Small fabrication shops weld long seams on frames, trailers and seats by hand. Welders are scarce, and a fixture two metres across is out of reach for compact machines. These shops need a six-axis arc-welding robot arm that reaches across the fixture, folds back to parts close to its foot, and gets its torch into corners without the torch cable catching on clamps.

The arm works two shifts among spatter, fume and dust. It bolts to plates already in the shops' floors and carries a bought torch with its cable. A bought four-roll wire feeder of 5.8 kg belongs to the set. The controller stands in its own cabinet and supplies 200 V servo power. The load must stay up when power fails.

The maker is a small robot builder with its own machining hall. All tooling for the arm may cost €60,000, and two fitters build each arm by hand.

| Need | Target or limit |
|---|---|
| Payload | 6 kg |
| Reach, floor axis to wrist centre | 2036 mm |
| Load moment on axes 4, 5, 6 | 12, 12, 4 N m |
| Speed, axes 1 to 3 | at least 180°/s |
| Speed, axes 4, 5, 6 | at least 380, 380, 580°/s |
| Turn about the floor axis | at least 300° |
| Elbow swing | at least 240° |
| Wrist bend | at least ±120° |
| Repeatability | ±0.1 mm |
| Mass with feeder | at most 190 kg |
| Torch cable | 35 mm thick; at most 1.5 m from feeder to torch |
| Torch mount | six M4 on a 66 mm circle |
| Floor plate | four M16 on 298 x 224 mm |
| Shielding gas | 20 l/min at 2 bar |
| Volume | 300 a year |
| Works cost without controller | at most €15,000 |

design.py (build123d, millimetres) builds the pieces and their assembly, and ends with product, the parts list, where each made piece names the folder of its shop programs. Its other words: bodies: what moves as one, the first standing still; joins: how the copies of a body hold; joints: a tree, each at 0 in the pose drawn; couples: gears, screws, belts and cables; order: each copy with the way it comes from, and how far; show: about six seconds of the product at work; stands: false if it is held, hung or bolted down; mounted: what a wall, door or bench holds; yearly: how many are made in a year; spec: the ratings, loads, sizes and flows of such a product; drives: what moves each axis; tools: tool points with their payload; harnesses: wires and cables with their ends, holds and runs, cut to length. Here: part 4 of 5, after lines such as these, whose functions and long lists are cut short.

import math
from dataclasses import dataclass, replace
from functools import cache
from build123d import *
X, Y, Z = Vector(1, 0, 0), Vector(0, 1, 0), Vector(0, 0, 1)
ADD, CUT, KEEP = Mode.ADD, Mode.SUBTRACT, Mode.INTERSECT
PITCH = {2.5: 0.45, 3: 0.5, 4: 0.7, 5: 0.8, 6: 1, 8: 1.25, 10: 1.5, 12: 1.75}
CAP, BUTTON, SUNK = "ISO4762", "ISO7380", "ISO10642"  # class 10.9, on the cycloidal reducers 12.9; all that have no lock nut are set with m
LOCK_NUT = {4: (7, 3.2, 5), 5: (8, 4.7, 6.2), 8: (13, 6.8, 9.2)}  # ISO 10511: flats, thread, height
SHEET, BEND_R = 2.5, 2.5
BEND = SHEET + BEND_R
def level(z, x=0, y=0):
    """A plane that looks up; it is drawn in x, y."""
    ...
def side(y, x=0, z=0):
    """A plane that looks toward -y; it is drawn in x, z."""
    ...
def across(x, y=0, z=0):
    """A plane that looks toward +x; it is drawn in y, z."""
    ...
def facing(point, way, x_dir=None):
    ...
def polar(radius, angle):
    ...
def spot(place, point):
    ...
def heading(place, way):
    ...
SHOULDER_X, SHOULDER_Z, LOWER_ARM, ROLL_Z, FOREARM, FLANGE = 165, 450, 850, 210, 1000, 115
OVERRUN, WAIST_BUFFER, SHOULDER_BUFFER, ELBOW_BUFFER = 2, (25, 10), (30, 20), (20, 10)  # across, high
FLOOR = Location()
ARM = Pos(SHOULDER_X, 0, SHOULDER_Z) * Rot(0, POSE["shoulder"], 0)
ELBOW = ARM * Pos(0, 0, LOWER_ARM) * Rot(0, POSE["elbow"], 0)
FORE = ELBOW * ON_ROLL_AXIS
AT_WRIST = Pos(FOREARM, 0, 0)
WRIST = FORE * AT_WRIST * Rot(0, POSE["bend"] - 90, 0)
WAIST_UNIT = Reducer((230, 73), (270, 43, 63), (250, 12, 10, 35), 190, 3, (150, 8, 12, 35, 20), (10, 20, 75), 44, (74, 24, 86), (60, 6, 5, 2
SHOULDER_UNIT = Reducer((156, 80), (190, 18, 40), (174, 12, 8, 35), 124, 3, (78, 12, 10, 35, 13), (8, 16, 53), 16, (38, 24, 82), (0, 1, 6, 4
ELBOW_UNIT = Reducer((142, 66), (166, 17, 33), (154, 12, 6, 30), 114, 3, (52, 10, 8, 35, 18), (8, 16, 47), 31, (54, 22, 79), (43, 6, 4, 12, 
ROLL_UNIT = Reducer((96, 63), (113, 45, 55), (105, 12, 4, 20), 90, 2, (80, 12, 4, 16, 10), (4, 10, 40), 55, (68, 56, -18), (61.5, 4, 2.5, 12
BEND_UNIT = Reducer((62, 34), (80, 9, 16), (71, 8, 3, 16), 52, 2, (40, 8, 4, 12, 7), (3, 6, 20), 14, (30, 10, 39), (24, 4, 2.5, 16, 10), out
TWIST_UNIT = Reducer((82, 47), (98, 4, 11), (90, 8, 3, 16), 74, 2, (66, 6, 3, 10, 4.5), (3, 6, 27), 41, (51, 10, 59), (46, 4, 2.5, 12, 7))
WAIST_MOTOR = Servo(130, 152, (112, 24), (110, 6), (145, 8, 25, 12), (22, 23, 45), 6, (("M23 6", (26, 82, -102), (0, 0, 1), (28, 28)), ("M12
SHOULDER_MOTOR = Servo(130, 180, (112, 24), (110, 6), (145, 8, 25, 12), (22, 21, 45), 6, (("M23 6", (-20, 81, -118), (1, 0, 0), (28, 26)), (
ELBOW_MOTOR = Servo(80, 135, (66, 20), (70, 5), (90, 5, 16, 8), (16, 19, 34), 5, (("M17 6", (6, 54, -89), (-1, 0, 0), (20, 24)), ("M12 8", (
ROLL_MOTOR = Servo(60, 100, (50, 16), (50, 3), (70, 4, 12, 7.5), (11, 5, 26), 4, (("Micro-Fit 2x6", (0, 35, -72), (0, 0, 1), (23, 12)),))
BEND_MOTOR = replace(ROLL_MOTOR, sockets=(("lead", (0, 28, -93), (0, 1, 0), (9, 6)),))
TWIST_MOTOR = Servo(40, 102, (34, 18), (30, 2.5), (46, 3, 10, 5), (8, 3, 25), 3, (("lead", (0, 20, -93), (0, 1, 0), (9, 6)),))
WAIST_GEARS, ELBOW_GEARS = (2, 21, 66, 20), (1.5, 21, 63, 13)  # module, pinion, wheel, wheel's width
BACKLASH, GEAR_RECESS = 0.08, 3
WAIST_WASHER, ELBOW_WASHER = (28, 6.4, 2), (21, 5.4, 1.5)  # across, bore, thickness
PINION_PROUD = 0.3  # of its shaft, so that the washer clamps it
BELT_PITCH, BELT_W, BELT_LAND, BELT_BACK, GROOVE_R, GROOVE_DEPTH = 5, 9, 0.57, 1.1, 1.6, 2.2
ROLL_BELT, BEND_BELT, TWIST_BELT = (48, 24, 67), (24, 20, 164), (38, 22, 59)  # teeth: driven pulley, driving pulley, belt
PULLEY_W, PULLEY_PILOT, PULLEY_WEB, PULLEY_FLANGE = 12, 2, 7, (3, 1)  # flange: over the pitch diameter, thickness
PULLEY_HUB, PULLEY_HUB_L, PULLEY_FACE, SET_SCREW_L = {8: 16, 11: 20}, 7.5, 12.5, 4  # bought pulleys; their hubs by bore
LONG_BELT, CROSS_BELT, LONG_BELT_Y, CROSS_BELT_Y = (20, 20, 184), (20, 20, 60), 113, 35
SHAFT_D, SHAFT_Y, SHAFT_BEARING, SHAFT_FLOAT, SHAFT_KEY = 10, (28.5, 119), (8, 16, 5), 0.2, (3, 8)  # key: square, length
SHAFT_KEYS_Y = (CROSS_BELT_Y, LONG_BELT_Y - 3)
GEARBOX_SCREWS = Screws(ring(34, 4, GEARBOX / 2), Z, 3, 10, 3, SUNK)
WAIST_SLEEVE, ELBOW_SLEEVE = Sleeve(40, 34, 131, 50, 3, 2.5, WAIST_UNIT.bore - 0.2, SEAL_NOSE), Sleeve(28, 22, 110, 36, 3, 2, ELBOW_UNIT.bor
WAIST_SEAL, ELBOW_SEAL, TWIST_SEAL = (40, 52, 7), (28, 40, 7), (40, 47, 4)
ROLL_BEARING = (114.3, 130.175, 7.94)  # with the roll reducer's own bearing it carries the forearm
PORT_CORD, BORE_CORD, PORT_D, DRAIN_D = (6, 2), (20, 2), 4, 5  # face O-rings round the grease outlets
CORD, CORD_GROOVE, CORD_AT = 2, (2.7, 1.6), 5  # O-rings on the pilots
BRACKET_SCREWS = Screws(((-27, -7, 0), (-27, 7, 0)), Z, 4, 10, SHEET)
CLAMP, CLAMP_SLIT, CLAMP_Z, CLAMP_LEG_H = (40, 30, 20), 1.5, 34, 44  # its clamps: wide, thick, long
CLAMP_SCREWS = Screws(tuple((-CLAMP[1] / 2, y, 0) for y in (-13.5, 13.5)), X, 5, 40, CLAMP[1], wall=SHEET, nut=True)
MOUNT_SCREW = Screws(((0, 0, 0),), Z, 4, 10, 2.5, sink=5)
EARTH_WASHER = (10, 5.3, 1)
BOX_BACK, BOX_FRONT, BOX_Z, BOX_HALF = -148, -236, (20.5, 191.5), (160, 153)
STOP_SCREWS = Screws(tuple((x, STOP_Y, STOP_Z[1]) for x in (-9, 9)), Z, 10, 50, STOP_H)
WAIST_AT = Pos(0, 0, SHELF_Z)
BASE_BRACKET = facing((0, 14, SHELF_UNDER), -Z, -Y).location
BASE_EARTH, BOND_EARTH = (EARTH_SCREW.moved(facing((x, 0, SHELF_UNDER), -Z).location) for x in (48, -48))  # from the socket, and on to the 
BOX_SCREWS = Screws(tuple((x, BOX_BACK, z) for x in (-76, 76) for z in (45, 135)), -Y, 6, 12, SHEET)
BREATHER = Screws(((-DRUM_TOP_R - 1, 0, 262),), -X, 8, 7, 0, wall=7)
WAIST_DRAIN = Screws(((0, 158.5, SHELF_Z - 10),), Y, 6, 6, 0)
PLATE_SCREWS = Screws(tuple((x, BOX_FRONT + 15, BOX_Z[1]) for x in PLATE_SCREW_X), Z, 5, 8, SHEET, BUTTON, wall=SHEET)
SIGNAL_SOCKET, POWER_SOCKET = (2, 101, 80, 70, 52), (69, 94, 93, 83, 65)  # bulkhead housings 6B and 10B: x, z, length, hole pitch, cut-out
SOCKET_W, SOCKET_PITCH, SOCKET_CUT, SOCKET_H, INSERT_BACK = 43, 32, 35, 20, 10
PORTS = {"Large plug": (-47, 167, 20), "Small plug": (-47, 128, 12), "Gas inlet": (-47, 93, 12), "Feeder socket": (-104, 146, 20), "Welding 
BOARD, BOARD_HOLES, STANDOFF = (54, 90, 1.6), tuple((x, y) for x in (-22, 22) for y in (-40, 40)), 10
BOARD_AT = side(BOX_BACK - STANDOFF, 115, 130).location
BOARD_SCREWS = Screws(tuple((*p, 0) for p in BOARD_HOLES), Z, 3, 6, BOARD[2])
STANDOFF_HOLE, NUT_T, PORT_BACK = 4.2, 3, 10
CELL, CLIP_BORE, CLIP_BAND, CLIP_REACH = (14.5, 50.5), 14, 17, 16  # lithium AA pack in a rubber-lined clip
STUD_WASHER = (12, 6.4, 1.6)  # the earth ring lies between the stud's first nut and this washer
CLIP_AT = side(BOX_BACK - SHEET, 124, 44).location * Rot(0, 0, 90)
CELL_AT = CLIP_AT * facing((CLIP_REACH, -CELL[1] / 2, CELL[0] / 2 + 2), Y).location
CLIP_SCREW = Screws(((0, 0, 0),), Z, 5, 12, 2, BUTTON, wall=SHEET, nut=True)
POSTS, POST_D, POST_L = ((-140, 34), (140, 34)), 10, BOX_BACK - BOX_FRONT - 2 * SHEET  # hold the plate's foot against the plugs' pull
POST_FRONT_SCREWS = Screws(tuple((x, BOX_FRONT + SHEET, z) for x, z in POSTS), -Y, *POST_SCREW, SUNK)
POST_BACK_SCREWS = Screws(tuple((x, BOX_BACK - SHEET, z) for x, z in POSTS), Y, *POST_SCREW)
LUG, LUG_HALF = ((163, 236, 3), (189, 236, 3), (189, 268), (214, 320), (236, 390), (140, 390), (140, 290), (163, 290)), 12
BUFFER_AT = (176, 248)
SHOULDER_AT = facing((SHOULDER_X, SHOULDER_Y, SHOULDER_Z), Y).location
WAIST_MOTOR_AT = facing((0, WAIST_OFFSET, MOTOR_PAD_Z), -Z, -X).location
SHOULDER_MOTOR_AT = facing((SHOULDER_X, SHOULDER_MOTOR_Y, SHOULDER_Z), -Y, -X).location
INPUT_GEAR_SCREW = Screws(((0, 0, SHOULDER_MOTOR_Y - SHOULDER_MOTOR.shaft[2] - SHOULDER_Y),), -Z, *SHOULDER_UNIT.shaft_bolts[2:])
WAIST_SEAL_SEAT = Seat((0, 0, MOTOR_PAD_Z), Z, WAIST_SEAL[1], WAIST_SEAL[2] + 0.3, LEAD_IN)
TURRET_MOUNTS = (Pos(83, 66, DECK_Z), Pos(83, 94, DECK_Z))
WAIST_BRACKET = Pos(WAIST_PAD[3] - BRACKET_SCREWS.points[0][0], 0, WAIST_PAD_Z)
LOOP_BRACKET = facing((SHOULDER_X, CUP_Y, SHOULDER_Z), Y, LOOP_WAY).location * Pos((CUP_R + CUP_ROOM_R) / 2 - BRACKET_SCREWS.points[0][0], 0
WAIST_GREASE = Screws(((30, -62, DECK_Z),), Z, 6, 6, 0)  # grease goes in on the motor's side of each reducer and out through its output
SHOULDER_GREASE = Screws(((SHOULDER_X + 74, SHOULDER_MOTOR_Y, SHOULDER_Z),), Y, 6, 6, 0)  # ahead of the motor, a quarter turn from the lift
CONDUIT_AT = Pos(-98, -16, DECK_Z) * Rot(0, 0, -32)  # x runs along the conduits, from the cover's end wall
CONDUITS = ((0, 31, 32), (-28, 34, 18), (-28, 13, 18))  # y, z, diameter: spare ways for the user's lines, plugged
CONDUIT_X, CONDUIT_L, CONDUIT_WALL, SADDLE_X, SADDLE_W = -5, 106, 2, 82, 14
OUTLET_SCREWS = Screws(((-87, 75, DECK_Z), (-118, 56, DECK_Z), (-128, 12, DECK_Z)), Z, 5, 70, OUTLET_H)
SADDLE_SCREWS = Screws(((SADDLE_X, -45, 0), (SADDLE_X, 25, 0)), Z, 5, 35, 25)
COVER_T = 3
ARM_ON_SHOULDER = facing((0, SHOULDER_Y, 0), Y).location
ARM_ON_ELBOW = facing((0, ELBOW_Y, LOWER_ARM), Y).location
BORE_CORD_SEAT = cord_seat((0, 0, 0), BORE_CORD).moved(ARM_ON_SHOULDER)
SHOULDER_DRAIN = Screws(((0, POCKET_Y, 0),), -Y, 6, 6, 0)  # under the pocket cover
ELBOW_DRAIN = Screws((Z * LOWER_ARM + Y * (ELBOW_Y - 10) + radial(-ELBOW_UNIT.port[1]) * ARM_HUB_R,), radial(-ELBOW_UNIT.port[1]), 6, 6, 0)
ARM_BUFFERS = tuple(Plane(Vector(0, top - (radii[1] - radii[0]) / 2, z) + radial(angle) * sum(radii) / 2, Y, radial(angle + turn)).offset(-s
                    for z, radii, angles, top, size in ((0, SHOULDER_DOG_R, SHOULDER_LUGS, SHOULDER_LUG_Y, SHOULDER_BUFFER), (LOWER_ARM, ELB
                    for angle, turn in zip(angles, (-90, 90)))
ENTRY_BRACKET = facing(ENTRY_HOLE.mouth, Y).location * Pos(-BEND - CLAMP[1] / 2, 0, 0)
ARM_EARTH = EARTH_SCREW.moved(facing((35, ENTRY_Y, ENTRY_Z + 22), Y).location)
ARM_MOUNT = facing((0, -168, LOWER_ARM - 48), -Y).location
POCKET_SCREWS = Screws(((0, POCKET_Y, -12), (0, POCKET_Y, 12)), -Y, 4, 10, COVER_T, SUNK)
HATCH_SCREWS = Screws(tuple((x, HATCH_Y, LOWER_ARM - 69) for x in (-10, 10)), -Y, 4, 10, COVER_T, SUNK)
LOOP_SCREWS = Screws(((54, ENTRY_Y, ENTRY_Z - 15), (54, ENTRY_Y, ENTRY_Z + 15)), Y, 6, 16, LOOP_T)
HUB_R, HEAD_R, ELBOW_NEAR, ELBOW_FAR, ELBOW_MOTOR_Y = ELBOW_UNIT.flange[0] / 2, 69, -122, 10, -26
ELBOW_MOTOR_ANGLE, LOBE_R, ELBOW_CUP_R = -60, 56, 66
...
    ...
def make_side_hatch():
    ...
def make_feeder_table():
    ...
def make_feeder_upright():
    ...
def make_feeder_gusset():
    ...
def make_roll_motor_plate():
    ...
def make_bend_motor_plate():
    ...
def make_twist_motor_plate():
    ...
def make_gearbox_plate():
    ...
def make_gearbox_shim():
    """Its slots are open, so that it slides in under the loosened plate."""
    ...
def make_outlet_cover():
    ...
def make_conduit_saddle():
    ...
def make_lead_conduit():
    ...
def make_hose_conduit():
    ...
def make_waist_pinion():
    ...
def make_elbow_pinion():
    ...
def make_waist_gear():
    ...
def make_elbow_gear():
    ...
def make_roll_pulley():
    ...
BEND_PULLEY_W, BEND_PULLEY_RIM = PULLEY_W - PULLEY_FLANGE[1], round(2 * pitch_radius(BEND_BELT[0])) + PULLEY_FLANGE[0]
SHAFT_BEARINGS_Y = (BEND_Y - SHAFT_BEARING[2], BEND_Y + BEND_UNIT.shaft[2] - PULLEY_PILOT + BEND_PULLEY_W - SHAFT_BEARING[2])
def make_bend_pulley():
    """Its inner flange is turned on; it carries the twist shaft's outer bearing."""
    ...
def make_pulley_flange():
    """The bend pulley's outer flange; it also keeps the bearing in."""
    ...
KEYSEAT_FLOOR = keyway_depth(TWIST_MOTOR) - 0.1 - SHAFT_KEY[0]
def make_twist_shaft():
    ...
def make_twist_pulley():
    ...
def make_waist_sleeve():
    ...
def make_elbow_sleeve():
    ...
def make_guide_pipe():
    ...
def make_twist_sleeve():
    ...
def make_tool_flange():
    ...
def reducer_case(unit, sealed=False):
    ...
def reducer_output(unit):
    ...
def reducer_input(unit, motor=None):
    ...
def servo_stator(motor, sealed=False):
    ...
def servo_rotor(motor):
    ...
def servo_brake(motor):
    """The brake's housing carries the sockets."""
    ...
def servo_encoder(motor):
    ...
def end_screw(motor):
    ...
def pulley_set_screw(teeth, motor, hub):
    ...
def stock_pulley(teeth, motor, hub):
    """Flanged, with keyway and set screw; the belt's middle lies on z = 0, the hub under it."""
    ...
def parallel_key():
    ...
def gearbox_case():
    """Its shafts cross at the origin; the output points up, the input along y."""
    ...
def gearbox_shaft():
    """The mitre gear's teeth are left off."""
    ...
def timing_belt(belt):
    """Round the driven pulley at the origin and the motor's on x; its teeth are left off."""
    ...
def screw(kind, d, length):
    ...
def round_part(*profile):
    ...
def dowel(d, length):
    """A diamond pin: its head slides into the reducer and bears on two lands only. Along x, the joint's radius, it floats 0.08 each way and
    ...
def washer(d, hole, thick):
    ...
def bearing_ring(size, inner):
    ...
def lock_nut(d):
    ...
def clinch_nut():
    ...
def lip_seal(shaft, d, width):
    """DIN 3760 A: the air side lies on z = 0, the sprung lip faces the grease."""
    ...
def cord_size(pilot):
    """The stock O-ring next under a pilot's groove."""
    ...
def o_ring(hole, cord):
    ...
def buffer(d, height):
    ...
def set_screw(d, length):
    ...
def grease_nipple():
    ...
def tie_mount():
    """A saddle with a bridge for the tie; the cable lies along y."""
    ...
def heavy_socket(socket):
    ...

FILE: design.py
def socket_insert(socket):
    x, z, _, _, cut = socket
    with BuildPart() as insert:
        prism(side(BOX_FRONT + INSERT_BACK, x, z), pad(SOCKET_CUT - 1, cut - 1, 3), INSERT_BACK + SOCKET_H - 1)
    return insert.part


def hatch_plug():
    r = HATCH_PLUG / 2
    return round_part((0, 3), (r + 3, 3, 1.5), (r + 3, 0), (r, 0), (r, -COVER_T), (r + 0.7, -COVER_T), (r - 1, -COVER_T - 3), (r - 2.5, -COVER_T - 3), (r - 2.5, 1), (0, 1))


@cache
def tube_plug(d):
    """Its three ribs are 0.7 over the tube's bore."""
    r = d / 2 - CONDUIT_WALL
    ribs = [corner for z in (-2, -5, -8) for corner in ((r - 0.8, z), (r + 0.35, z), (r - 0.8, z - 1.5))]
    return round_part((0, 3), (d / 2, 3, 1.5), (d / 2, 0), (r - 0.8, 0), *ribs, (r - 0.8, -11), (r - 2, -11), (r - 2, 0), (0, 0))


def panel_fitting(d, *front):
    """A round port with room for its nut behind the plate."""
    with BuildPart() as fitting:
        turned(Plane.XY, ((front[-1][0], -SHEET - PORT_BACK), (d / 2, -SHEET - PORT_BACK), (d / 2, 0), *front))
    return fitting.part


def panel_nut(d):
    with BuildPart() as nut:
        with BuildSketch():
            RegularPolygon({6: 5, 12: 7.5, 20: 12}[d], 6, major_radius=False)
            Circle(d / 2, mode=CUT)
        extrude(amount=-NUT_T)
    return nut.part


def battery_clip():
    r = CELL[0] / 2
    with BuildPart() as clip:
        rod(side(0, CLIP_REACH, r + 2), CELL[0] + 4, -6, 6)
        block((-6, CLIP_REACH), (-6, 6), (0, CLIP_SCREW.grip - 0.01))
        rod(side(0, CLIP_REACH, r + 2), CLIP_BAND, -6, 6, CUT)
        clear(CLIP_SCREW)
    return clip.part


def make_battery_board():
    with BuildPart() as board:
        with BuildSketch():
            Rectangle(*BOARD[:2])
            pierce(BOARD_HOLES, 3.2)
        extrude(amount=BOARD[2])
    return board.part


def wire_feeder():
    """Boxed four-roll feeder with its motor, pressure knobs, wire inlet, gas valve and insulating foot."""
    (rear, front), (near, far), top, foot = FEEDER_X, FEEDER_Y, FEEDER_TOP, TABLE_Z + FEEDER_FOOT
    with BuildPart() as feeder:
        prism(level(TABLE_Z), outline(((-310, -52, 4), (-250, -52), (-250, -74, 4), (-86, -74, 4), (-86, near), (front, near), (front, 60, 4), (-310, 60, 4))), FEEDER_FOOT)
        block((rear, front), (near, far), (foot, top))
        block((rear, -166), (far - 18, far), (top - 40, top), CUT)
        prism(across(rear), outline(((near, top - 10), (near + 8, top), (near, top))), 174, CUT)
        motor = Plane(Pos(-232, 52, top - 60) * Rot(0, -9, 0))
        turned(motor, ((0, 0), (30, 0), (30, 112, 2), (0, 112)))
        block((rear + 4, -204), (far - 1, 84), (top - 118, top - 52))
        for x in (-248, -124):
            turned(level(top - 2, x, near + 18), ((0, 0), (11, 0), (11, 36, 2), (0, 36)))
        rod(across(0, 0, ROLL_Z - 22), 17, rear - 20, rear)
        rod(across(0, 0, ROLL_Z), 17, front, front + 8)  # the torch socket lies on the roll axis
        rod(across(0, near, ROLL_Z - 12), 11, -98, -84)
        turned(across(rear, -22, 130), ((0, 0), (12, 0), (12, -18), (17, -20), (17, -44), (13, -46), (13, -74, 3), (0, -74)))
        rod(level(foot, -292, -26), 18, 0, 28)
        block((FEEDER_GAS[0] - 8, FEEDER_SOCKET[0] + 13), (far, FEEDER_SOCKET[1] + 12), (FEEDER_SOCKET[2], FEEDER_SOCKET[2] + 26))
        for point in FEEDER_SCREWS.points:
            rod(facing(point, Z), 17, 0, FEEDER_SCREWS.grip)
        clear(FEEDER_SCREWS)
    return feeder.part


# ---------------------------------------------------------------- where the pieces go

REDUCER_AT = {"waist": WAIST_AT, "shoulder": SHOULDER_AT, "elbow": ELBOW * ELBOW_AT, "roll": FORE * ROLL_AT, "bend": FORE * AT_WRIST * BEND_AT, "twist": WRIST * TWIST_AT}
OUTPUT_AT = REDUCER_AT | {"shoulder": ARM * ARM_ON_SHOULDER, "elbow": ARM * ARM_ON_ELBOW, "bend": WRIST * BEND_AT}
MOTOR_AT = {"waist": WAIST_MOTOR_AT, "shoulder": SHOULDER_MOTOR_AT, "elbow": ELBOW * ELBOW_MOTOR_AT, "roll": ELBOW * ROLL_MOTOR_AT, "bend": FORE * BEND_MOTOR_AT, "twist": FORE * TWIST_MOTOR_AT}
UNIT = {"waist": WAIST_UNIT, "shoulder": SHOULDER_UNIT, "elbow": ELBOW_UNIT, "roll": ROLL_UNIT, "bend": BEND_UNIT, "twist": TWIST_UNIT}
MOTOR = {"waist": WAIST_MOTOR, "shoulder": SHOULDER_MOTOR, "elbow": ELBOW_MOTOR, "roll": ROLL_MOTOR, "bend": BEND_MOTOR, "twist": TWIST_MOTOR}
OVER = Rot(180, 0, 0)

# A pinion's tooth points into a gap of its centre gear.
INPUT_AT = REDUCER_AT | {"waist": WAIST_AT * Rot(0, 0, 90 + 180 / WAIST_GEARS[2]), "shoulder": SHOULDER_AT * Rot(0, 0, 180),
                         "elbow": REDUCER_AT["elbow"] * Rot(0, 0, 180 / ELBOW_GEARS[2] - ELBOW_MOTOR_ANGLE)}
ROTOR_AT = MOTOR_AT | {"waist": WAIST_MOTOR_AT * Rot(0, 0, -90), "elbow": MOTOR_AT["elbow"] * Rot(0, 0, 180)}
PINION_AT = {a: ROTOR_AT[a] * Pos(0, 0, MOTOR[a].shaft[1]) for a in ("waist", "elbow")}
GEAR_AT = {a: INPUT_AT[a] * Pos(0, 0, UNIT[a].shaft[2] - GEAR_RECESS) for a in ("waist", "elbow")}
PULLEY_AT = {a: INPUT_AT[a] * Pos(0, 0, UNIT[a].shaft[2]) * (OVER if a == "roll" else FLOOR) * Pos(0, 0, -PULLEY_PILOT) for a in ("roll", "bend", "twist")}
SHAFT_AT = WRIST * facing((0, 0, 0), Y, -X).location
LINER_COLLAR_AT = FORE * across(TORCH_MOUTH_X).location
GEARBOX_OUT, GEARBOX_IN = WRIST * GEARBOX_AT, WRIST * GEARBOX_AT * facing((0, 0, 0), Y).location


def belt_place(driven, height, driver):
    middle, up = spot(driven, (0, 0, height)), heading(driven, Z)
    toward = driver.position - middle
    return Plane(middle, toward - up * toward.dot(up), up).location


BELTS = {  # teeth, link, place
    "Roll belt": (ROLL_BELT, "elbow", belt_place(PULLEY_AT["roll"], PULLEY_W / 2, MOTOR_AT["roll"])),
    "Bend belt": (BEND_BELT, "forearm", belt_place(PULLEY_AT["bend"], PULLEY_W / 2, MOTOR_AT["bend"])),
    "Long belt": (LONG_BELT, "forearm", belt_place(SHAFT_AT, LONG_BELT_Y, MOTOR_AT["twist"])),
    "Cross belt": (CROSS_BELT, "wrist", belt_place(GEARBOX_IN, CROSS_BELT_Y, SHAFT_AT)),
    "Twist belt": (TWIST_BELT, "wrist", belt_place(PULLEY_AT["twist"], PULLEY_W / 2, GEARBOX_OUT)),
}
STOCK_PULLEYS = {  # teeth, the motor whose shaft it fits, hub
    "Roll motor pulley": (ROLL_BELT[1], ROLL_MOTOR, True), "Bend motor pulley": (BEND_BELT[1], BEND_MOTOR, True), "Twist drive pulley": (LONG_BELT[1], TWIST_MOTOR, True),
    "Hubless pulley": (CROSS_BELT[1], TWIST_MOTOR, False), "Gearbox pulley": (TWIST_BELT[1], TWIST_MOTOR, True),
}
KEYED = {  # each stock pulley's body, shaft and belt
    "Roll motor pulley-1": ("roll rotor", MOTOR_AT["roll"], "Roll belt"), "Bend motor pulley-1": ("bend rotor", MOTOR_AT["bend"], "Bend belt"),
    "Twist drive pulley-1": ("twist rotor", MOTOR_AT["twist"], "Long belt"), "Twist drive pulley-2": ("twist shaft", SHAFT_AT, "Long belt"),
    "Hubless pulley-1": ("twist shaft", SHAFT_AT, "Cross belt"), "Twist drive pulley-3": ("gearbox input", GEARBOX_IN, "Cross belt"),
    "Gearbox pulley-1": ("gearbox output", GEARBOX_OUT * OVER, "Twist belt"),
}


def pulley_place(copy):
    _, shaft, belt = KEYED[copy]
    return shaft * Pos(0, 0, (BELTS[belt][2].position - shaft.position).dot(heading(shaft, Z)))


def set_screw_place(copy):
    teeth, motor, hub = STOCK_PULLEYS[copy[:-2]]
    return pulley_place(copy) * facing((0, motor.shaft[0] / 2 + SET_SCREW_L, pulley_set_screw(teeth, motor, hub).points[0][2]), Y).location


def pulleys_of(piece):
    return [pulley_place(copy) * stock_pulley(*STOCK_PULLEYS[piece]) for copy in KEYED if copy[:-2] == piece]


def dowel_place(axis):
    return OUTPUT_AT[axis] * Pos(UNIT[axis].dowel[2], 0, -UNIT[axis].dowel_seat.depth)


def port_place(name):
    return side(BOX_FRONT, *PORTS[name][:2]).location


def mouths(screws):
    return [facing(p, screws.way).location for p in screws.points]


BRACKETS = {"Cable stay-1": ("base", BASE_BRACKET), "Cable bracket-1": ("turret", WAIST_BRACKET), "Clamp bracket-1": ("turret", LOOP_BRACKET),
            "Clamp bracket-2": ("lower arm", ARM * ENTRY_BRACKET), "Cable stay-2": ("elbow", ELBOW * ELBOW_BRACKET)}
CLAMPS = [(body, place * Pos(BEND + CLAMP[1] / 2, 0, CLAMP_Z) * turn) for (body, place), turn in ((BRACKETS["Clamp bracket-1"], OVER), (BRACKETS["Clamp bracket-2"], FLOOR))]
EARTHS = {"base earth": ("base", BASE_EARTH), "bond earth": ("base", BOND_EARTH), "arm earth": ("lower arm", ARM_EARTH.moved(ARM)), "forearm earth": ("forearm", FOREARM_EARTH.moved(FORE))}
MOUNTS = (*(("turret", m) for m in TURRET_MOUNTS), ("lower arm", ARM * ARM_MOUNT), *(("elbow", ELBOW * m) for m in ELBOW_MOUNTS), ("forearm", FORE * ROOT_MOUNT))
NIPPLES = [mouths(s)[0] for s in (WAIST_GREASE, SHOULDER_GREASE, ELBOW_GREASE.moved(ELBOW))]
DRAINS = [mouths(s)[0] for s in (WAIST_DRAIN, SHOULDER_DRAIN.moved(ARM), ELBOW_DRAIN.moved(ARM))]
BUFFERS = [facing((BUFFER_AT[0], way * LUG_HALF, BUFFER_AT[1]), Y * way).location for way in (-1, 1)] + [ARM * place for place in ARM_BUFFERS]
CASE_ON = {"waist": "turret", "shoulder": "turret", "elbow": "elbow", "roll": "forearm", "bend": "forearm", "twist": "wrist"}
OUTPUT_ON = {"waist": "base", "shoulder": "lower arm", "elbow": "lower arm", "roll": "elbow", "bend": "wrist", "twist": "flange"}
MOTOR_ON = CASE_ON | {"roll": "elbow", "twist": "forearm"}

FASTENERS = {  # what they hold: body, screws
    **{f"{a} case": (CASE_ON[a], u.case_screws.moved(REDUCER_AT[a])) for a, u in UNIT.items()},
    **{f"{a} output": (OUTPUT_ON[a], u.output_screws.moved(OUTPUT_AT[a])) for a, u in UNIT.items()},
    **{f"{a} motor": (MOTOR_ON[a], m.screws.moved(MOTOR_AT[a])) for a, m in MOTOR.items()},
    **{f"{a} input": (f"{a} input", u.input_screws.moved(INPUT_AT[a])) for a, u in UNIT.items() if a != "shoulder"},
    **{f"{a} pinion": (f"{a} rotor", end_screw(MOTOR[a]).moved(ROTOR_AT[a])) for a in PINION_AT},
    **{copy: (body, BRACKET_SCREWS.moved(place)) for copy, (body, place) in BRACKETS.items()},
    **{f"mount {k}": (body, MOUNT_SCREW.moved(place)) for k, (body, place) in enumerate(MOUNTS, 1)},
    "input gear": ("shoulder rotor", INPUT_GEAR_SCREW.moved(SHOULDER_AT)),
    "box": ("base", BOX_SCREWS),
    "stop block": ("base", STOP_SCREWS),
    **EARTHS,
    "plate": ("base", PLATE_SCREWS),
    "post front": ("base", POST_FRONT_SCREWS),
    "post back": ("base", POST_BACK_SCREWS),
    "signal socket": ("base", socket_screws(SIGNAL_SOCKET)),
    "power socket": ("base", socket_screws(POWER_SOCKET)),
    "board": ("base", BOARD_SCREWS.moved(BOARD_AT)),
    "battery clip": ("base", CLIP_SCREW.moved(CLIP_AT)),
    **{f"clamp {k}": (body, CLAMP_SCREWS.moved(place)) for k, (body, place) in enumerate(CLAMPS, 1)},
    "outlet cover": ("turret", OUTLET_SCREWS),
    "saddle": ("turret", SADDLE_SCREWS.moved(CONDUIT_AT)),
    "pocket cover": ("lower arm", POCKET_SCREWS.moved(ARM)),
    "arm hatch": ("lower arm", HATCH_SCREWS.moved(ARM)),
    "guide loop": ("lower arm", LOOP_SCREWS.moved(ARM)),
    "roll plate": ("elbow", ROLL_PLATE_SCREWS.moved(ELBOW)),
    "wire guide": ("elbow", WIRE_GUIDE_SCREWS.moved(FORE)),
    "elbow cover": ("elbow", ELBOW_COVER_SCREWS.moved(ELBOW)),
    "head cap": ("elbow", HEAD_CAP_SCREWS.moved(ELBOW)),
    "side hatch": ("elbow", SIDE_HATCH_SCREWS.moved(ELBOW)),
    "clamp seat": ("elbow", NOTCH_SCREW.moved(ELBOW)),
    "upright": ("elbow", UPRIGHT_SCREWS.moved(ELBOW)),
    "feeder": ("elbow", FEEDER_SCREWS.moved(ELBOW)),
    "bend plate": ("forearm", BEND_PLATE_SCREWS.moved(FORE)),
    "belt cover": ("forearm", BELT_COVER_SCREWS.moved(FORE)),
    "root cover": ("forearm", ROOT_COVER_SCREWS.moved(FORE)),
    "torch guide": ("forearm", GUIDE_SCREWS.moved(FORE)),
    "twist plate": ("forearm", TWIST_PLATE_SCREWS.moved(FORE)),
    "gearbox": ("wrist", GEARBOX_SCREWS.moved(GEARBOX_OUT)),
    "gearbox plate": ("wrist", GEARBOX_PLATE_SCREWS.moved(WRIST)),
    "wrist cap": ("wrist", CAP_SCREWS.moved(WRIST)),
}

def screw_piece(s):
    return f"{ {CAP: 'Cap', BUTTON: 'Button', SUNK: 'Countersunk'}[s.kind]} screw M{s.d}x{s.length}"


def screws_of(kind, d, length):
    return [place * Pos(0, 0, s.grip + s.washer) * screw(kind, d, length) for _, s in FASTENERS.values() if (s.kind, s.d, s.length) == (kind, d, length) for place in mouths(s)]


def washers_of(label, size):
    s = FASTENERS[label][1]
    return [place * Pos(0, 0, s.grip) * washer(*size) for place in mouths(s)]


def nuts_of(d):
    nut = lock_nut(d)
    return [place * Pos(0, 0, -s.wall) * OVER * nut for _, s in FASTENERS.values() if s.nut and s.d == d for place in mouths(s)]


def screw_names(label):
    own, labels = FASTENERS[label][1], list(FASTENERS)
    before = sum(len(FASTENERS[other][1].points) for other in labels[:labels.index(label)] if FASTENERS[other][1].size == own.size)
    return [f"{screw_piece(own)}-{before + k + 1}" for k in range(len(own.points))]


if __name__ == "__main__":
    stay, mount, hose_conduit, nipple = make_cable_stay(), tie_mount(), make_hose_conduit(), grease_nipple()
    key, mitre_shaft, port_o_ring = parallel_key(), gearbox_shaft(), o_ring(*PORT_CORD)
    waist_buffer, shoulder_buffer, elbow_buffer = buffer(*WAIST_BUFFER), buffer(*SHOULDER_BUFFER), buffer(*ELBOW_BUFFER)
    drain_plug = round_part((0, -6), (2.4, -6), (3, -5.4), (3, 0), (1.5, 0), (1.5, -2), (0, -2))
    pulley_screw, clamp_bracket, loop_clamp = set_screw(4, SET_SCREW_L), make_clamp_bracket(), make_loop_clamp()
    standoff = round_part((1.5, 0), (STANDOFF_HOLE / 2, 0), (STANDOFF_HOLE / 2, STANDOFF), (1.5, STANDOFF))
    large_nut, small_nut, earth_nut, small_dowel = panel_nut(20), panel_nut(12), panel_nut(6), dowel(*BEND_UNIT.dowel[:2])
    motor_o_ring, post, clinch = o_ring(*cord_size(WAIST_MOTOR.pilot[0])), make_plate_post(), clinch_nut()
    assembly = Compound(children=[
        FLOOR * make_base(),  # Base-1
        FLOOR * make_stop_block(),  # Stop block-1
        FLOOR * make_connector_box(),  # Connector box-1
        FLOOR * make_connector_plate(),  # Connector plate-1
        *[side(BOX_BACK - SHEET, x, z).location * post for x, z in POSTS],  # Plate post
        *[place * Pos(0, 0, -SHEET) * OVER * clinch for place in mouths(PLATE_SCREWS)],  # Clinch nut
        FLOOR * heavy_socket(SIGNAL_SOCKET),  # Signal socket-1
        FLOOR * socket_insert(SIGNAL_SOCKET),  # Signal insert-1
        FLOOR * heavy_socket(POWER_SOCKET),  # Power socket-1
        FLOOR * socket_insert(POWER_SOCKET),  # Power insert-1
        port_place("Large plug") * panel_fitting(20, (14, 0), (14, 9, 8), (0, 9)),  # Large plug-1
        port_place("Small plug") * panel_fitting(12, (9, 0), (9, 6, 5), (0, 6)),  # Small plug-1
        port_place("Gas inlet") * panel_fitting(12, (10, 0), (10, 9, 1), (3, 9), (3, 0), (2, 0)),  # Gas inlet-1
        port_place("Feeder socket") * panel_fitting(20, (16, 0), (16, 12, 1), (11, 12), (11, 9), (0, 9)),  # Feeder socket-1
        port_place("Welding gland") * panel_fitting(20, (16, 0), (16, 8), (8, 15), (5, 15), (5, 24, 1), (0, 24)),  # Welding gland-1
        port_place("Earth stud") * panel_fitting(6, (9, 0), (9, 7, 1), (0, 7)),  # Earth stud-1
        *[port_place(n) * Pos(0, 0, -SHEET) * large_nut for n, port in PORTS.items() if port[2] == 20],  # Large panel nut
        *[port_place(n) * Pos(0, 0, -SHEET) * small_nut for n, port in PORTS.items() if port[2] == 12],  # Small panel nut
        *[port_place("Earth stud") * Pos(0, 0, -SHEET - behind) * earth_nut for behind in (0, NUT_T + STUD_WASHER[2])],  # Earth nut
        port_place("Earth stud") * Pos(0, 0, -SHEET - NUT_T) * OVER * washer(*STUD_WASHER),  # Stud washer-1
        *[BOARD_AT * Pos(*p, -STANDOFF) * standoff for p in BOARD_HOLES],  # Standoff
        BOARD_AT * make_battery_board(),  # Battery board-1
        CLIP_AT * battery_clip(),  # Battery clip-1
        CELL_AT * Pos(0, 0, CELL[1] / 2 - 6) * washer(CLIP_BAND, CLIP_BORE, 12),  # Battery clip lining-1
        CELL_AT * round_part((0, 0), (CELL[0] / 2, 0, 1), (CELL[0] / 2, CELL[1], 1), (0, CELL[1])),  # Battery-1
        mouths(BREATHER)[0] * round_part((0, -7), (4, -7), (4, 0), (7, 0), (7, 9, 2), (0, 9)),  # Breather-1
        FLOOR * make_turret(),  # Turret-1
        REDUCER_AT["waist"] * reducer_case(WAIST_UNIT, True),  # Waist reducer case-1
        OUTPUT_AT["waist"] * reducer_output(WAIST_UNIT),  # Waist reducer output-1
        INPUT_AT["waist"] * reducer_input(WAIST_UNIT),  # Waist reducer input-1
        GEAR_AT["waist"] * make_waist_gear(),  # Waist gear-1
        PINION_AT["waist"] * make_waist_pinion(),  # Waist pinion-1
        ROTOR_AT["waist"] * Pos(0, 0, WAIST_MOTOR.shaft[2] + PINION_PROUD) * washer(*WAIST_WASHER),  # Waist washer-1
        OUTPUT_AT["waist"] * make_waist_sleeve(),  # Waist sleeve-1
        OUTPUT_AT["waist"] * Pos(0, 0, WAIST_SLEEVE.groove / 2) * o_ring(WAIST_SLEEVE.d, WAIST_SLEEVE.cord),  # Waist sleeve O-ring-1
        facing(WAIST_SEAL_SEAT.mouth, -Z).location * lip_seal(*WAIST_SEAL),  # Waist seal-1
        dowel_place("waist") * dowel(*WAIST_UNIT.dowel[:2]),  # Waist dowel-1
        MOTOR_AT["waist"] * servo_stator(WAIST_MOTOR, True),  # Waist motor stator-1
        ROTOR_AT["waist"] * servo_rotor(WAIST_MOTOR),  # Waist motor rotor-1
        MOTOR_AT["waist"] * servo_brake(WAIST_MOTOR),  # Waist motor brake-1
        MOTOR_AT["waist"] * servo_encoder(WAIST_MOTOR),  # Waist motor encoder-1
        REDUCER_AT["shoulder"] * reducer_case(SHOULDER_UNIT, True),  # Shoulder reducer case-1
        OUTPUT_AT["shoulder"] * reducer_output(SHOULDER_UNIT),  # Shoulder reducer output-1
        INPUT_AT["shoulder"] * reducer_input(SHOULDER_UNIT, SHOULDER_MOTOR),  # Shoulder reducer input-1
        dowel_place("shoulder") * dowel(*SHOULDER_UNIT.dowel[:2]),  # Shoulder dowel-1
        MOTOR_AT["shoulder"] * servo_stator(SHOULDER_MOTOR, True),  # Shoulder motor stator-1
        ROTOR_AT["shoulder"] * servo_rotor(SHOULDER_MOTOR),  # Shoulder motor rotor-1
        MOTOR_AT["shoulder"] * servo_brake(SHOULDER_MOTOR),  # Shoulder motor brake-1
        MOTOR_AT["shoulder"] * servo_encoder(SHOULDER_MOTOR),  # Shoulder motor encoder-1
        REDUCER_AT["waist"] * Pos(0, 0, WAIST_UNIT.flange[2] + CORD_AT) * o_ring(*cord_size(WAIST_UNIT.case[0])),  # Waist O-ring-1
        REDUCER_AT["shoulder"] * Pos(0, 0, SHOULDER_UNIT.flange[2] + CORD_AT) * o_ring(*cord_size(SHOULDER_UNIT.case[0])),  # Shoulder O-ring-1
        REDUCER_AT["elbow"] * Pos(0, 0, ELBOW_UNIT.flange[2] + CORD_AT) * o_ring(*cord_size(ELBOW_UNIT.case[0])),  # Elbow O-ring-1
        *[MOTOR_AT[a] * Pos(0, 0, MOTOR[a].pilot[1] / 2) * motor_o_ring for a in ("waist", "shoulder")],  # Large motor O-ring
        MOTOR_AT["elbow"] * Pos(0, 0, ELBOW_MOTOR.pilot[1] / 2) * o_ring(*cord_size(ELBOW_MOTOR.pilot[0])),  # Small motor O-ring-1
        *[OUTPUT_AT[a] * Pos(*polar(*UNIT[a].port), -UNIT[a].port_seat.depth / 2) * port_o_ring for a in ("waist", "elbow")],  # Port O-ring
        OUTPUT_AT["shoulder"] * Pos(0, 0, -BORE_CORD_SEAT.depth / 2) * o_ring(*BORE_CORD),  # Bore O-ring-1
        *[place * nipple for place in NIPPLES],  # Grease nipple
        *[place * drain_plug for place in DRAINS],  # Drain plug
        *[place * waist_buffer for place in BUFFERS[:2]],  # Waist buffer
        *[place * shoulder_buffer for place in BUFFERS[2:4]],  # Shoulder buffer
        *[place * elbow_buffer for place in BUFFERS[4:]],  # Stop buffer
        FLOOR * make_outlet_cover(),  # Outlet cover-1
        CONDUIT_AT * make_conduit_saddle(),  # Conduit saddle-1
        CONDUIT_AT * across(CONDUIT_X, *CONDUITS[0][:2]).location * make_lead_conduit(),  # Lead conduit-1
        *[CONDUIT_AT * across(CONDUIT_X, y, z).location * hose_conduit for y, z, _ in CONDUITS[1:]],  # Hose conduit
        CONDUIT_AT * across(CONDUIT_X + CONDUIT_L, *CONDUITS[0][:2]).location * tube_plug(CONDUITS[0][2]),  # Large conduit plug-1
        *[CONDUIT_AT * across(CONDUIT_X + CONDUIT_L, y, z).location * tube_plug(d) for y, z, d in CONDUITS[1:]],  # Small conduit plug
        ARM * make_lower_arm(),  # Lower arm-1
        OUTPUT_AT["shoulder"] * Pos(0, 0, -SHOULDER_UNIT.output_screws.grip) * OVER * make_shoulder_clamp_ring(),  # Shoulder clamp ring-1
        OUTPUT_AT["elbow"] * Pos(0, 0, -ELBOW_UNIT.output_screws.grip) * OVER * make_elbow_clamp_ring(),  # Elbow clamp ring-1
        ARM * make_pocket_cover(),  # Pocket cover-1
        ARM * make_arm_hatch(),  # Arm hatch-1
        ARM * make_guide_loop(),  # Guide loop-1
        ELBOW * make_elbow_housing(),  # Elbow housing-1
        REDUCER_AT["elbow"] * reducer_case(ELBOW_UNIT, True),  # Elbow reducer case-1
        OUTPUT_AT["elbow"] * reducer_output(ELBOW_UNIT),  # Elbow reducer output-1
        INPUT_AT["elbow"] * reducer_input(ELBOW_UNIT),  # Elbow reducer input-1
        GEAR_AT["elbow"] * make_elbow_gear(),  # Elbow gear-1
        PINION_AT["elbow"] * make_elbow_pinion(),  # Elbow pinion-1
        ROTOR_AT["elbow"] * Pos(0, 0, ELBOW_MOTOR.shaft[2] + PINION_PROUD) * washer(*ELBOW_WASHER),  # Elbow washer-1
        OUTPUT_AT["elbow"] * make_elbow_sleeve(),  # Elbow sleeve-1
        OUTPUT_AT["elbow"] * Pos(0, 0, ELBOW_SLEEVE.groove / 2) * o_ring(ELBOW_SLEEVE.d, ELBOW_SLEEVE.cord),  # Elbow sleeve O-ring-1
        ELBOW * facing(ELBOW_SEAL_SEAT.mouth, -Y).location * lip_seal(*ELBOW_SEAL),  # Elbow seal-1
        dowel_place("elbow") * dowel(*ELBOW_UNIT.dowel[:2]),  # Elbow dowel-1
        MOTOR_AT["elbow"] * servo_stator(ELBOW_MOTOR, True),  # Elbow motor stator-1
        ROTOR_AT["elbow"] * servo_rotor(ELBOW_MOTOR),  # Elbow motor rotor-1
        MOTOR_AT["elbow"] * servo_brake(ELBOW_MOTOR),  # Elbow motor brake-1
        MOTOR_AT["elbow"] * servo_encoder(ELBOW_MOTOR),  # Elbow motor encoder-1
        ELBOW * make_elbow_cover(),  # Elbow cover-1
        ELBOW * make_side_hatch(),  # Side hatch-1
        ELBOW * side(ELBOW_NEAR - COVER_T, *SIDE_HATCH_AT).location * hatch_plug(),  # Hatch plug-1
        ELBOW * make_feeder_upright(),  # Feeder upright-1
        ELBOW * make_feeder_table(),  # Feeder table-1
        ELBOW * make_feeder_gusset(),  # Feeder gusset-1
        ELBOW * wire_feeder(),  # Wire feeder-1
        REDUCER_AT["roll"] * reducer_case(ROLL_UNIT),  # Roll reducer case-1
        OUTPUT_AT["roll"] * reducer_output(ROLL_UNIT),  # Roll reducer output-1
        INPUT_AT["roll"] * reducer_input(ROLL_UNIT),  # Roll reducer input-1
        dowel_place("roll") * dowel(*ROLL_UNIT.dowel[:2]),  # Roll dowel-1
        ELBOW * facing(HEAD_FACE.mouth, -X).location * bearing_ring(ROLL_BEARING, False),  # Roll bearing outer ring-1
        ELBOW * facing(HEAD_FACE.mouth, -X).location * bearing_ring(ROLL_BEARING, True),  # Roll bearing inner ring-1
        PULLEY_AT["roll"] * make_roll_pulley(),  # Roll pulley-1
        *pulleys_of("Roll motor pulley"),  # Roll motor pulley
        BELTS["Roll belt"][2] * timing_belt(ROLL_BELT),  # Roll belt-1
        MOTOR_AT["roll"] * make_roll_motor_plate(),  # Roll motor plate-1
        MOTOR_AT["roll"] * servo_stator(ROLL_MOTOR),  # Roll motor stator-1
        MOTOR_AT["roll"] * servo_rotor(ROLL_MOTOR),  # Roll motor rotor-1
        MOTOR_AT["roll"] * servo_brake(ROLL_MOTOR),  # Roll motor brake-1
        MOTOR_AT["roll"] * servo_encoder(ROLL_MOTOR),  # Roll motor encoder-1
        FORE * make_forearm(),  # Forearm-1
        FORE * GUIDE_PIPE_AT * make_guide_pipe(),  # Guide pipe-1
        FORE * across(LINER_X[0]).location * make_torch_liner(),  # Torch liner-1
        LINER_COLLAR_AT * make_liner_collar(),  # Liner collar-1
        LINER_COLLAR_AT * Pos(0, 0, LINER_CORD_AT) * o_ring(*cord_size(LINER_SEAT.d)),  # Liner O-ring-1
        FORE * facing((LINER_SET_SCREW.points[0][0], 0, LINER_GROOVE[2] - LINER_SEAT.d / 2 - LINER_SET_SCREW.length), -Z).location * set_screw(LINER_SET_SCREW.d, LINER_SET_SCREW.length),  # Liner screw-1
        FORE * make_wire_guide(),  # Wire guide-1
        FORE * make_root_cover_gasket(),  # Root cover gasket-1
        FORE * make_root_cover(),  # Root cover-1
        FORE * make_belt_cover(),  # Belt cover-1
        FORE * make_belt_cover_gasket(),  # Belt cover gasket-1
        FORE * make_torch_guide(),  # Torch guide-1
        REDUCER_AT["bend"] * reducer_case(BEND_UNIT),  # Bend reducer case-1
        OUTPUT_AT["bend"] * reducer_output(BEND_UNIT),  # Bend reducer output-1
        INPUT_AT["bend"] * reducer_input(BEND_UNIT),  # Bend reducer input-1
        PULLEY_AT["bend"] * make_bend_pulley(),  # Bend pulley-1
        PULLEY_AT["bend"] * Pos(0, 0, BEND_PULLEY_W) * make_pulley_flange(),  # Pulley flange-1
        *pulleys_of("Bend motor pulley"),  # Bend motor pulley
        BELTS["Bend belt"][2] * timing_belt(BEND_BELT),  # Bend belt-1
        MOTOR_AT["bend"] * make_bend_motor_plate(),  # Bend motor plate-1
        MOTOR_AT["bend"] * servo_stator(BEND_MOTOR),  # Bend motor stator-1
        MOTOR_AT["bend"] * servo_rotor(BEND_MOTOR),  # Bend motor rotor-1
        MOTOR_AT["bend"] * servo_brake(BEND_MOTOR),  # Bend motor brake-1
        MOTOR_AT["bend"] * servo_encoder(BEND_MOTOR),  # Bend motor encoder-1
        *[dowel_place(a) * small_dowel for a in ("bend", "twist")],  # Wrist dowel
        WRIST * make_wrist_housing(),  # Wrist housing-1
        WRIST * make_wrist_cap(),  # Wrist cap-1
        WRIST * Pos(CAP_SEAL_SEAT.mouth) * lip_seal(*TWIST_SEAL),  # Twist seal-1
        REDUCER_AT["twist"] * reducer_case(TWIST_UNIT),  # Twist reducer case-1
        OUTPUT_AT["twist"] * reducer_output(TWIST_UNIT),  # Twist reducer output-1
        INPUT_AT["twist"] * reducer_input(TWIST_UNIT),  # Twist reducer input-1
        PULLEY_AT["twist"] * make_twist_pulley(),  # Twist pulley-1
        SHAFT_AT * make_twist_shaft(),  # Twist shaft-1
        *[SHAFT_AT * Pos(0, 0, y) * bearing_ring(SHAFT_BEARING, False) for y in SHAFT_BEARINGS_Y],  # Shaft bearing outer ring
        *[SHAFT_AT * Pos(0, 0, y) * bearing_ring(SHAFT_BEARING, True) for y in SHAFT_BEARINGS_Y],  # Shaft bearing inner ring
        *[SHAFT_AT * across(KEYSEAT_FLOOR, 0, y).location * key for y in SHAFT_KEYS_Y],  # Shaft key
        GEARBOX_OUT * gearbox_case(),  # Gearbox case-1
        *[place * mitre_shaft for place in (GEARBOX_OUT, GEARBOX_IN)],  # Gearbox shaft
        WRIST * GEARBOX_PLATE_AT * make_gearbox_plate(),  # Gearbox plate-1
        WRIST * SHIM_AT * make_gearbox_shim(),  # Gearbox shim-1
        *pulleys_of("Twist drive pulley"),  # Twist drive pulley
        *pulleys_of("Hubless pulley"),  # Hubless pulley
        *pulleys_of("Gearbox pulley"),  # Gearbox pulley
        BELTS["Long belt"][2] * timing_belt(LONG_BELT),  # Long belt-1
        BELTS["Cross belt"][2] * timing_belt(CROSS_BELT),  # Cross belt-1
        BELTS["Twist belt"][2] * timing_belt(TWIST_BELT),  # Twist belt-1
        MOTOR_AT["twist"] * make_twist_motor_plate(),  # Twist motor plate-1
        MOTOR_AT["twist"] * servo_stator(TWIST_MOTOR),  # Twist motor stator-1
        ROTOR_AT["twist"] * servo_rotor(TWIST_MOTOR),  # Twist motor rotor-1
        MOTOR_AT["twist"] * servo_brake(TWIST_MOTOR),  # Twist motor brake-1
        MOTOR_AT["twist"] * servo_encoder(TWIST_MOTOR),  # Twist motor encoder-1
        OUTPUT_AT["twist"] * make_tool_flange(),  # Tool flange-1
        OUTPUT_AT["twist"] * make_twist_sleeve(),  # Twist sleeve-1
        *[set_screw_place(pulley) * pulley_screw for pulley in KEYED],  # Set screw
        WAIST_BRACKET * make_cable_bracket(),  # Cable bracket-1
        *[place * clamp_bracket for copy, (_, place) in BRACKETS.items() if "Clamp" in copy],  # Clamp bracket
        *[place * loop_clamp for _, place in CLAMPS],  # Loop clamp
        *[place * stay for copy, (_, place) in BRACKETS.items() if "stay" in copy],  # Cable stay
        *[place * mount for _, place in MOUNTS],  # Tie mount
        *[disc for label in EARTHS for disc in washers_of(label, EARTH_WASHER)],  # Earth washer
        *nuts_of(4),  # Lock nut M4
        *nuts_of(5),  # Lock nut M5
        *nuts_of(8),  # Lock nut M8
        *screws_of(CAP, 2.5, 12),  # Cap screw M2.5x12
        *screws_of(CAP, 2.5, 16),  # Cap screw M2.5x16
        *screws_of(CAP, 3, 6),  # Cap screw M3x6
        *screws_of(CAP, 3, 10),  # Cap screw M3x10
        *screws_of(CAP, 3, 16),  # Cap screw M3x16
        *screws_of(CAP, 4, 10),  # Cap screw M4x10
        *screws_of(CAP, 4, 12),  # Cap screw M4x12
        *screws_of(CAP, 4, 16),  # Cap screw M4x16
        *screws_of(CAP, 4, 20),  # Cap screw M4x20
        *screws_of(CAP, 5, 8),  # Cap screw M5x8
        *screws_of(CAP, 5, 12),  # Cap screw M5x12
        *screws_of(CAP, 5, 16),  # Cap screw M5x16
        *screws_of(CAP, 5, 20),  # Cap screw M5x20
        *screws_of(CAP, 5, 30),  # Cap screw M5x30
        *screws_of(CAP, 5, 35),  # Cap screw M5x35
        *screws_of(CAP, 5, 40),  # Cap screw M5x40
        *screws_of(CAP, 5, 70),  # Cap screw M5x70
        *screws_of(CAP, 6, 12),  # Cap screw M6x12
        *screws_of(CAP, 6, 16),  # Cap screw M6x16
        *screws_of(CAP, 6, 30),  # Cap screw M6x30
        *screws_of(CAP, 6, 45),  # Cap screw M6x45
        *screws_of(CAP, 8, 20),  # Cap screw M8x20
        *screws_of(CAP, 8, 25),  # Cap screw M8x25
        *screws_of(CAP, 8, 35),  # Cap screw M8x35
        *screws_of(CAP, 10, 35),  # Cap screw M10x35
        *screws_of(CAP, 10, 50),  # Cap screw M10x50
        *screws_of(CAP, 12, 35),  # Cap screw M12x35
        *screws_of(BUTTON, 4, 10),  # Button screw M4x10
        *screws_of(BUTTON, 5, 8),  # Button screw M5x8
        *screws_of(BUTTON, 5, 12),  # Button screw M5x12
        *screws_of(BUTTON, 8, 10),  # Button screw M8x10
        *screws_of(SUNK, 3, 10),  # Countersunk screw M3x10
        *screws_of(SUNK, 4, 10),  # Countersunk screw M4x10
        *screws_of(SUNK, 4, 12),  # Countersunk screw M4x12
        *screws_of(SUNK, 4, 16),  # Countersunk screw M4x16
    ])

# ---------------------------------------------------------------- the product

GREY, GREY_PLASTIC = "#b4b4b4 paint", "#b4b4b4 plastic"
IRON, DUCTILE, CAST_AL, BAR_AL, SHEET_AL, SHEET_STEEL, PLATE_STEEL, GEAR_STEEL, SHAFT_STEEL = (
    "cast iron", "ductile iron", "aluminium A356", "aluminium 6061-T6", "aluminium 5052-H32", "steel DC01", "mild steel S235", "case-hardening steel 16MnCr5", "alloy steel 42CrMo4")
MADE = (
    (IRON, GREY, ("Base",)),
    (DUCTILE, GREY, ("Turret",)),
    (CAST_AL, GREY, ("Lower arm", "Elbow housing", "Elbow cover", "Forearm", "Belt cover", "Wrist housing", "Wrist cap")),
    (SHEET_STEEL, GREY, ("Connector box", "Connector plate")),
    ("structural steel S355", "zinc steel", ("Cable bracket", "Cable stay", "Clamp bracket", "Shoulder clamp ring", "Elbow clamp ring")),
    ("structural steel S355", GREY, ("Stop block",)),
    (SHEET_STEEL, "zinc steel", ("Pulley flange",)),
    (SHEET_AL, GREY, ("Pocket cover", "Arm hatch", "Side hatch")),
    (PLATE_STEEL, GREY, ("Guide loop", "Feeder upright", "Feeder table", "Feeder gusset")),
    (PLATE_STEEL, "zinc steel", ("Roll motor plate", "Bend motor plate", "Twist motor plate", "Gearbox plate")),
    (GEAR_STEEL, "steel", ("Waist gear", "Waist pinion", "Elbow gear", "Elbow pinion")),
    (SHAFT_STEEL, "steel", ("Waist sleeve", "Elbow sleeve", "Twist shaft", "Tool flange")),
    (BAR_AL, "aluminium", ("Guide pipe", "Twist sleeve", "Roll pulley", "Bend pulley", "Twist pulley", "Lead conduit", "Hose conduit", "Plate post")),
    ("PC-ABS V0", GREY_PLASTIC, ("Outlet cover",)),
    ("PA12", GREY_PLASTIC, ("Conduit saddle", "Loop clamp", "Wire guide", "Root cover")),
    ("acetal (POM)", GREY_PLASTIC, ("Torch guide",)),
    ("phenolic laminate", "#505050 plastic", ("Torch liner", "Liner collar")),
    ("foam", "black rubber", ("Root cover gasket",)),
    ("stainless steel 304", "steel", ("Gearbox shim",)),
    ("rubber NBR", "black rubber", ("Belt cover gasket",)),
    ("FR4", "green", ("Battery board",)),
)
REDUCERS = {  # as sold; ratio; grams of case, output and input
    "waist": ("cycloidal reducer, hollow, with main bearings and seals, 38 to 1, 980 N m, bore 44", 38, (9000, 8800, 1200)),
    "shoulder": ("cycloidal reducer with main bearings, seal and input gear, 121 to 1, 1000 N m", 121, (7000, 4700, 300)),
    "elbow": ("cycloidal reducer, hollow, with main bearings and seals, 40 to 1, 360 N m, bore 31", 40, (4200, 3500, 600)),
    "roll": ("strain wave reducer, large-bore unit 32 with crossed roller bearing, 30 to 1, 30 N m, bore 55", 30, (800, 950, 550)),
    "bend": ("strain wave reducer, flat hollow unit 17 with crossed roller bearing, 50 to 1, 16 N m, bore 14", 50, (300, 260, 80)),
    "twist": ("strain wave reducer, large-bore unit 25 with crossed roller bearing, 30 to 1, 15 N m, bore 41", 30, (520, 520, 230)),
}
MOTORS = {  # as sold; grams
    "Waist": (WAIST_MOTOR, "AC servo motor 200 V 1.5 kW 7.2 N m, 5000 rpm at most, flange 130", 7200),
    "Shoulder": (SHOULDER_MOTOR, "AC servo motor 200 V 2 kW 9.5 N m, 5000 rpm at most, flange 130", 9000),
    "Elbow": (ELBOW_MOTOR, "AC servo motor 200 V 1 kW 3.2 N m, 6000 rpm at most, flange 80", 3400),
    "Roll": (ROLL_MOTOR, "AC servo motor 200 V 200 W 0.64 N m, 6000 rpm at most, flange 60", 1200),
    "Bend": (BEND_MOTOR, "AC servo motor 200 V 200 W 0.64 N m, 6000 rpm at most, flange 60, flying lead", 1200),
    "Twist": (TWIST_MOTOR, "AC servo motor 200 V 100 W 0.32 N m, 6000 rpm at most, flange 40, flying lead", 650),
}
MOTOR_PARTS = {"stator": 0.58, "rotor": 0.22, "brake": 0.16, "encoder": 0.04}


def threads(screws):
    return [{"male": False, "d": screws.d, "pitch": PITCH[screws.d], "from": Vector(p), "to": Vector(p) - screws.way * (screws.wall or screws.thread_depth)} for p in screws.points]


def stud(d, pitch, length, male=True):
    return [{"male": male, "d": d, "pitch": pitch, "from": [0, 0, 0], "to": [0, 0, -length]}]


def bought(name, material, finish, grams, threads=None, **more):
    return {"bought": name, "material": material, "finish": finish, "grams": grams, **({"threads": threads} if threads else {}), **more}


pieces = {name: {"folder": name.lower().replace(" ", "_"), "material": material, "finish": finish} for material, finish, names in MADE for name in names}
pieces |= {screw_piece(s): {"bought": s.size, "finish": "zinc steel"} for _, s in FASTENERS.values()}
for axis, (name, _, grams) in REDUCERS.items():
    tapped = (None, threads(UNIT[axis].output_screws), None if axis == "shoulder" else threads(UNIT[axis].input_screws))
    pieces |= {f"{axis.title()} reducer {part}": bought(name, "bearing steel", GREY if part == "case" else "steel", g, t) for part, g, t in zip(("case", "output", "input"), grams, tapped)}
for title, (motor, name, grams) in MOTORS.items():
    pieces |= {f"{title} motor {part}": bought(name + ", with 24 V brake and absolute encoder", "steel", "steel" if part == "rotor" else GREY, round(grams * share),
                                               threads(end_screw(motor)) if part == "rotor" and motor.shaft[0] > 12 else None) for part, share in MOTOR_PARTS.items()}
for piece, (belt, *_) in BELTS.items():
    pieces[piece] = bought(f"timing belt HTD 5M, 9 wide, endless, {belt[2] * BELT_PITCH} long", "rubber", "black rubber", round(belt[2] / 6), flexible=True)
for piece, (teeth, motor, hub) in STOCK_PULLEYS.items():
    pieces[piece] = bought(f"flanged timing pulley HTD 5M, {teeth} teeth, 9 mm belt, bore {motor.shaft[0]}, keyway, {'with' if hub else 'no'} hub", "aluminium 6061", "aluminium", round(1.5 * teeth), threads(pulley_set_screw(teeth, motor, hub)))
for part, grams, tapped in (("case", 80, threads(GEARBOX_SCREWS)), ("shaft", 25, None)):
    pieces[f"Gearbox {part}"] = bought("miniature spiral bevel gearbox, 32 cube, 1 to 1, 1 N m, 6000 rpm at most, ball bearings, greased for life", "steel", "steel", grams, tapped)
for race in ("inner", "outer"):
    pieces[f"Shaft bearing {race} ring"] = {"bought": "BEARING 688"}
    pieces[f"Roll bearing {race} ring"] = bought("sealed thin section bearing {} x {} x {}, radial, 12 kN".format(*ROLL_BEARING), "bearing steel", "ground steel", 70)

pieces |= {f"{title} seal": bought("rotary shaft seal {} x {} x {}, type A, nbr".format(*size), "rubber NBR", "black rubber", size[1] - size[0]) for title, size in (("Waist", WAIST_SEAL), ("Elbow", ELBOW_SEAL), ("Twist", TWIST_SEAL))}
pieces |= {f"{title} O-ring": {"bought": "ORING {}x{}".format(*cord_size(pilot))} for title, pilot in (
    ("Waist", WAIST_UNIT.case[0]), ("Shoulder", SHOULDER_UNIT.case[0]), ("Elbow", ELBOW_UNIT.case[0]), ("Large motor", WAIST_MOTOR.pilot[0]), ("Small motor", ELBOW_MOTOR.pilot[0]), ("Liner", LINER_SEAT.d))}
pieces |= {f"{title} sleeve O-ring": {"bought": f"ORING {s.d}x{s.cord}"} for title, s in (("Waist", WAIST_SLEEVE), ("Elbow", ELBOW_SLEEVE))}
pieces |= {f"Lock nut M{d}": {"bought": f"ISO10511 M{d}", "finish": "zinc steel"} for d in LOCK_NUT}
pieces |= {f"{title} O-ring": {"bought": "ORING {}x{}".format(*size)} for title, size in (("Port", PORT_CORD), ("Bore", BORE_CORD))}
pieces |= {f"{title} dowel": bought("diamond locating pin {} x {}, hardened and ground, shank p6".format(*unit.dowel), "steel", "ground steel", grams)
           for title, unit, grams in (("Waist", WAIST_UNIT, 10), ("Shoulder", SHOULDER_UNIT, 5), ("Elbow", ELBOW_UNIT, 5), ("Roll", ROLL_UNIT, 0.8), ("Wrist", BEND_UNIT, 0.3))}
pieces |= {
    "Signal socket": bought("heavy-duty connector, bulkhead housing 6B with 24 crimp contacts", "aluminium A380", GREY, 70),
    "Signal insert": bought("heavy-duty connector, bulkhead housing 6B with 24 crimp contacts", "PC V0", "#a8a8a8 plastic", 40),
    "Power socket": bought("heavy-duty connector, bulkhead housing 10B with modular insert: 8 crimp contacts of 16 A, 29 of 10 A, 2 earth terminals", "aluminium A380", GREY, 90),
    "Power insert": bought("heavy-duty connector, bulkhead housing 10B with modular insert: 8 crimp contacts of 16 A, 29 of 10 A, 2 earth terminals", "PC V0", "#a8a8a8 plastic", 60),
    "Large plug": bought("domed blanking plug M20 x 1.5", "PA6", "#b4b4b4 plastic", 6, stud(20, 1.5, 12)),
    "Small plug": bought("domed blanking plug M12 x 1.5", "PA6", "#b4b4b4 plastic", 3, stud(12, 1.5, 12)),
    "Gas inlet": bought("push-in bulkhead union for 6 mm hose, M12 x 1.5", "brass", "nickel", 18, stud(12, 1.5, 12)),
    "Feeder socket": bought("round panel socket, 4 poles, 60 V 10 A, M20 x 1.5", "zinc", "nickel", 35, stud(20, 1.5, 12)),
    "Welding gland": bought("cable gland M20 x 1.5 with sealing pin", "brass", "nickel", 40, stud(20, 1.5, 12)),
    "Earth stud": bought("earth terminal stud M6", "brass", "nickel", 16, stud(6, 1, 12)),
    "Large panel nut": bought("panel nut M20 x 1.5", "brass", "nickel", 5, stud(20, 1.5, NUT_T, False)),
    "Small panel nut": bought("panel nut M12 x 1.5", "brass", "nickel", 2, stud(12, 1.5, NUT_T, False)),
    "Earth nut": bought("panel nut M6", "brass", "nickel", 1.5, stud(6, 1, NUT_T, False)),
    "Standoff": {"bought": f"STANDOFF M3x{STANDOFF}"},
    "Battery clip": bought(f"steel P-clip with EPDM lining, DIN 3016, {CLIP_BORE} x 12", "steel", "zinc steel", 7),
    "Battery clip lining": bought(f"steel P-clip with EPDM lining, DIN 3016, {CLIP_BORE} x 12", "rubber EPDM", "black rubber", 1),
    "Battery": bought("lithium thionyl chloride primary battery 3.6 V 2.4 Ah, AA, with lead", "steel", "#5a3d8a plastic", 19),
    "Breather": bought("breather plug M8", "brass", "nickel", 10, stud(8, 1.25, 7)),
    "Waist washer": bought("shaft end washer 6.4 x 28 x 2", "steel", "steel", 9),
    "Elbow washer": bought("shaft end washer 5.4 x 21 x 1.5", "steel", "steel", 4),
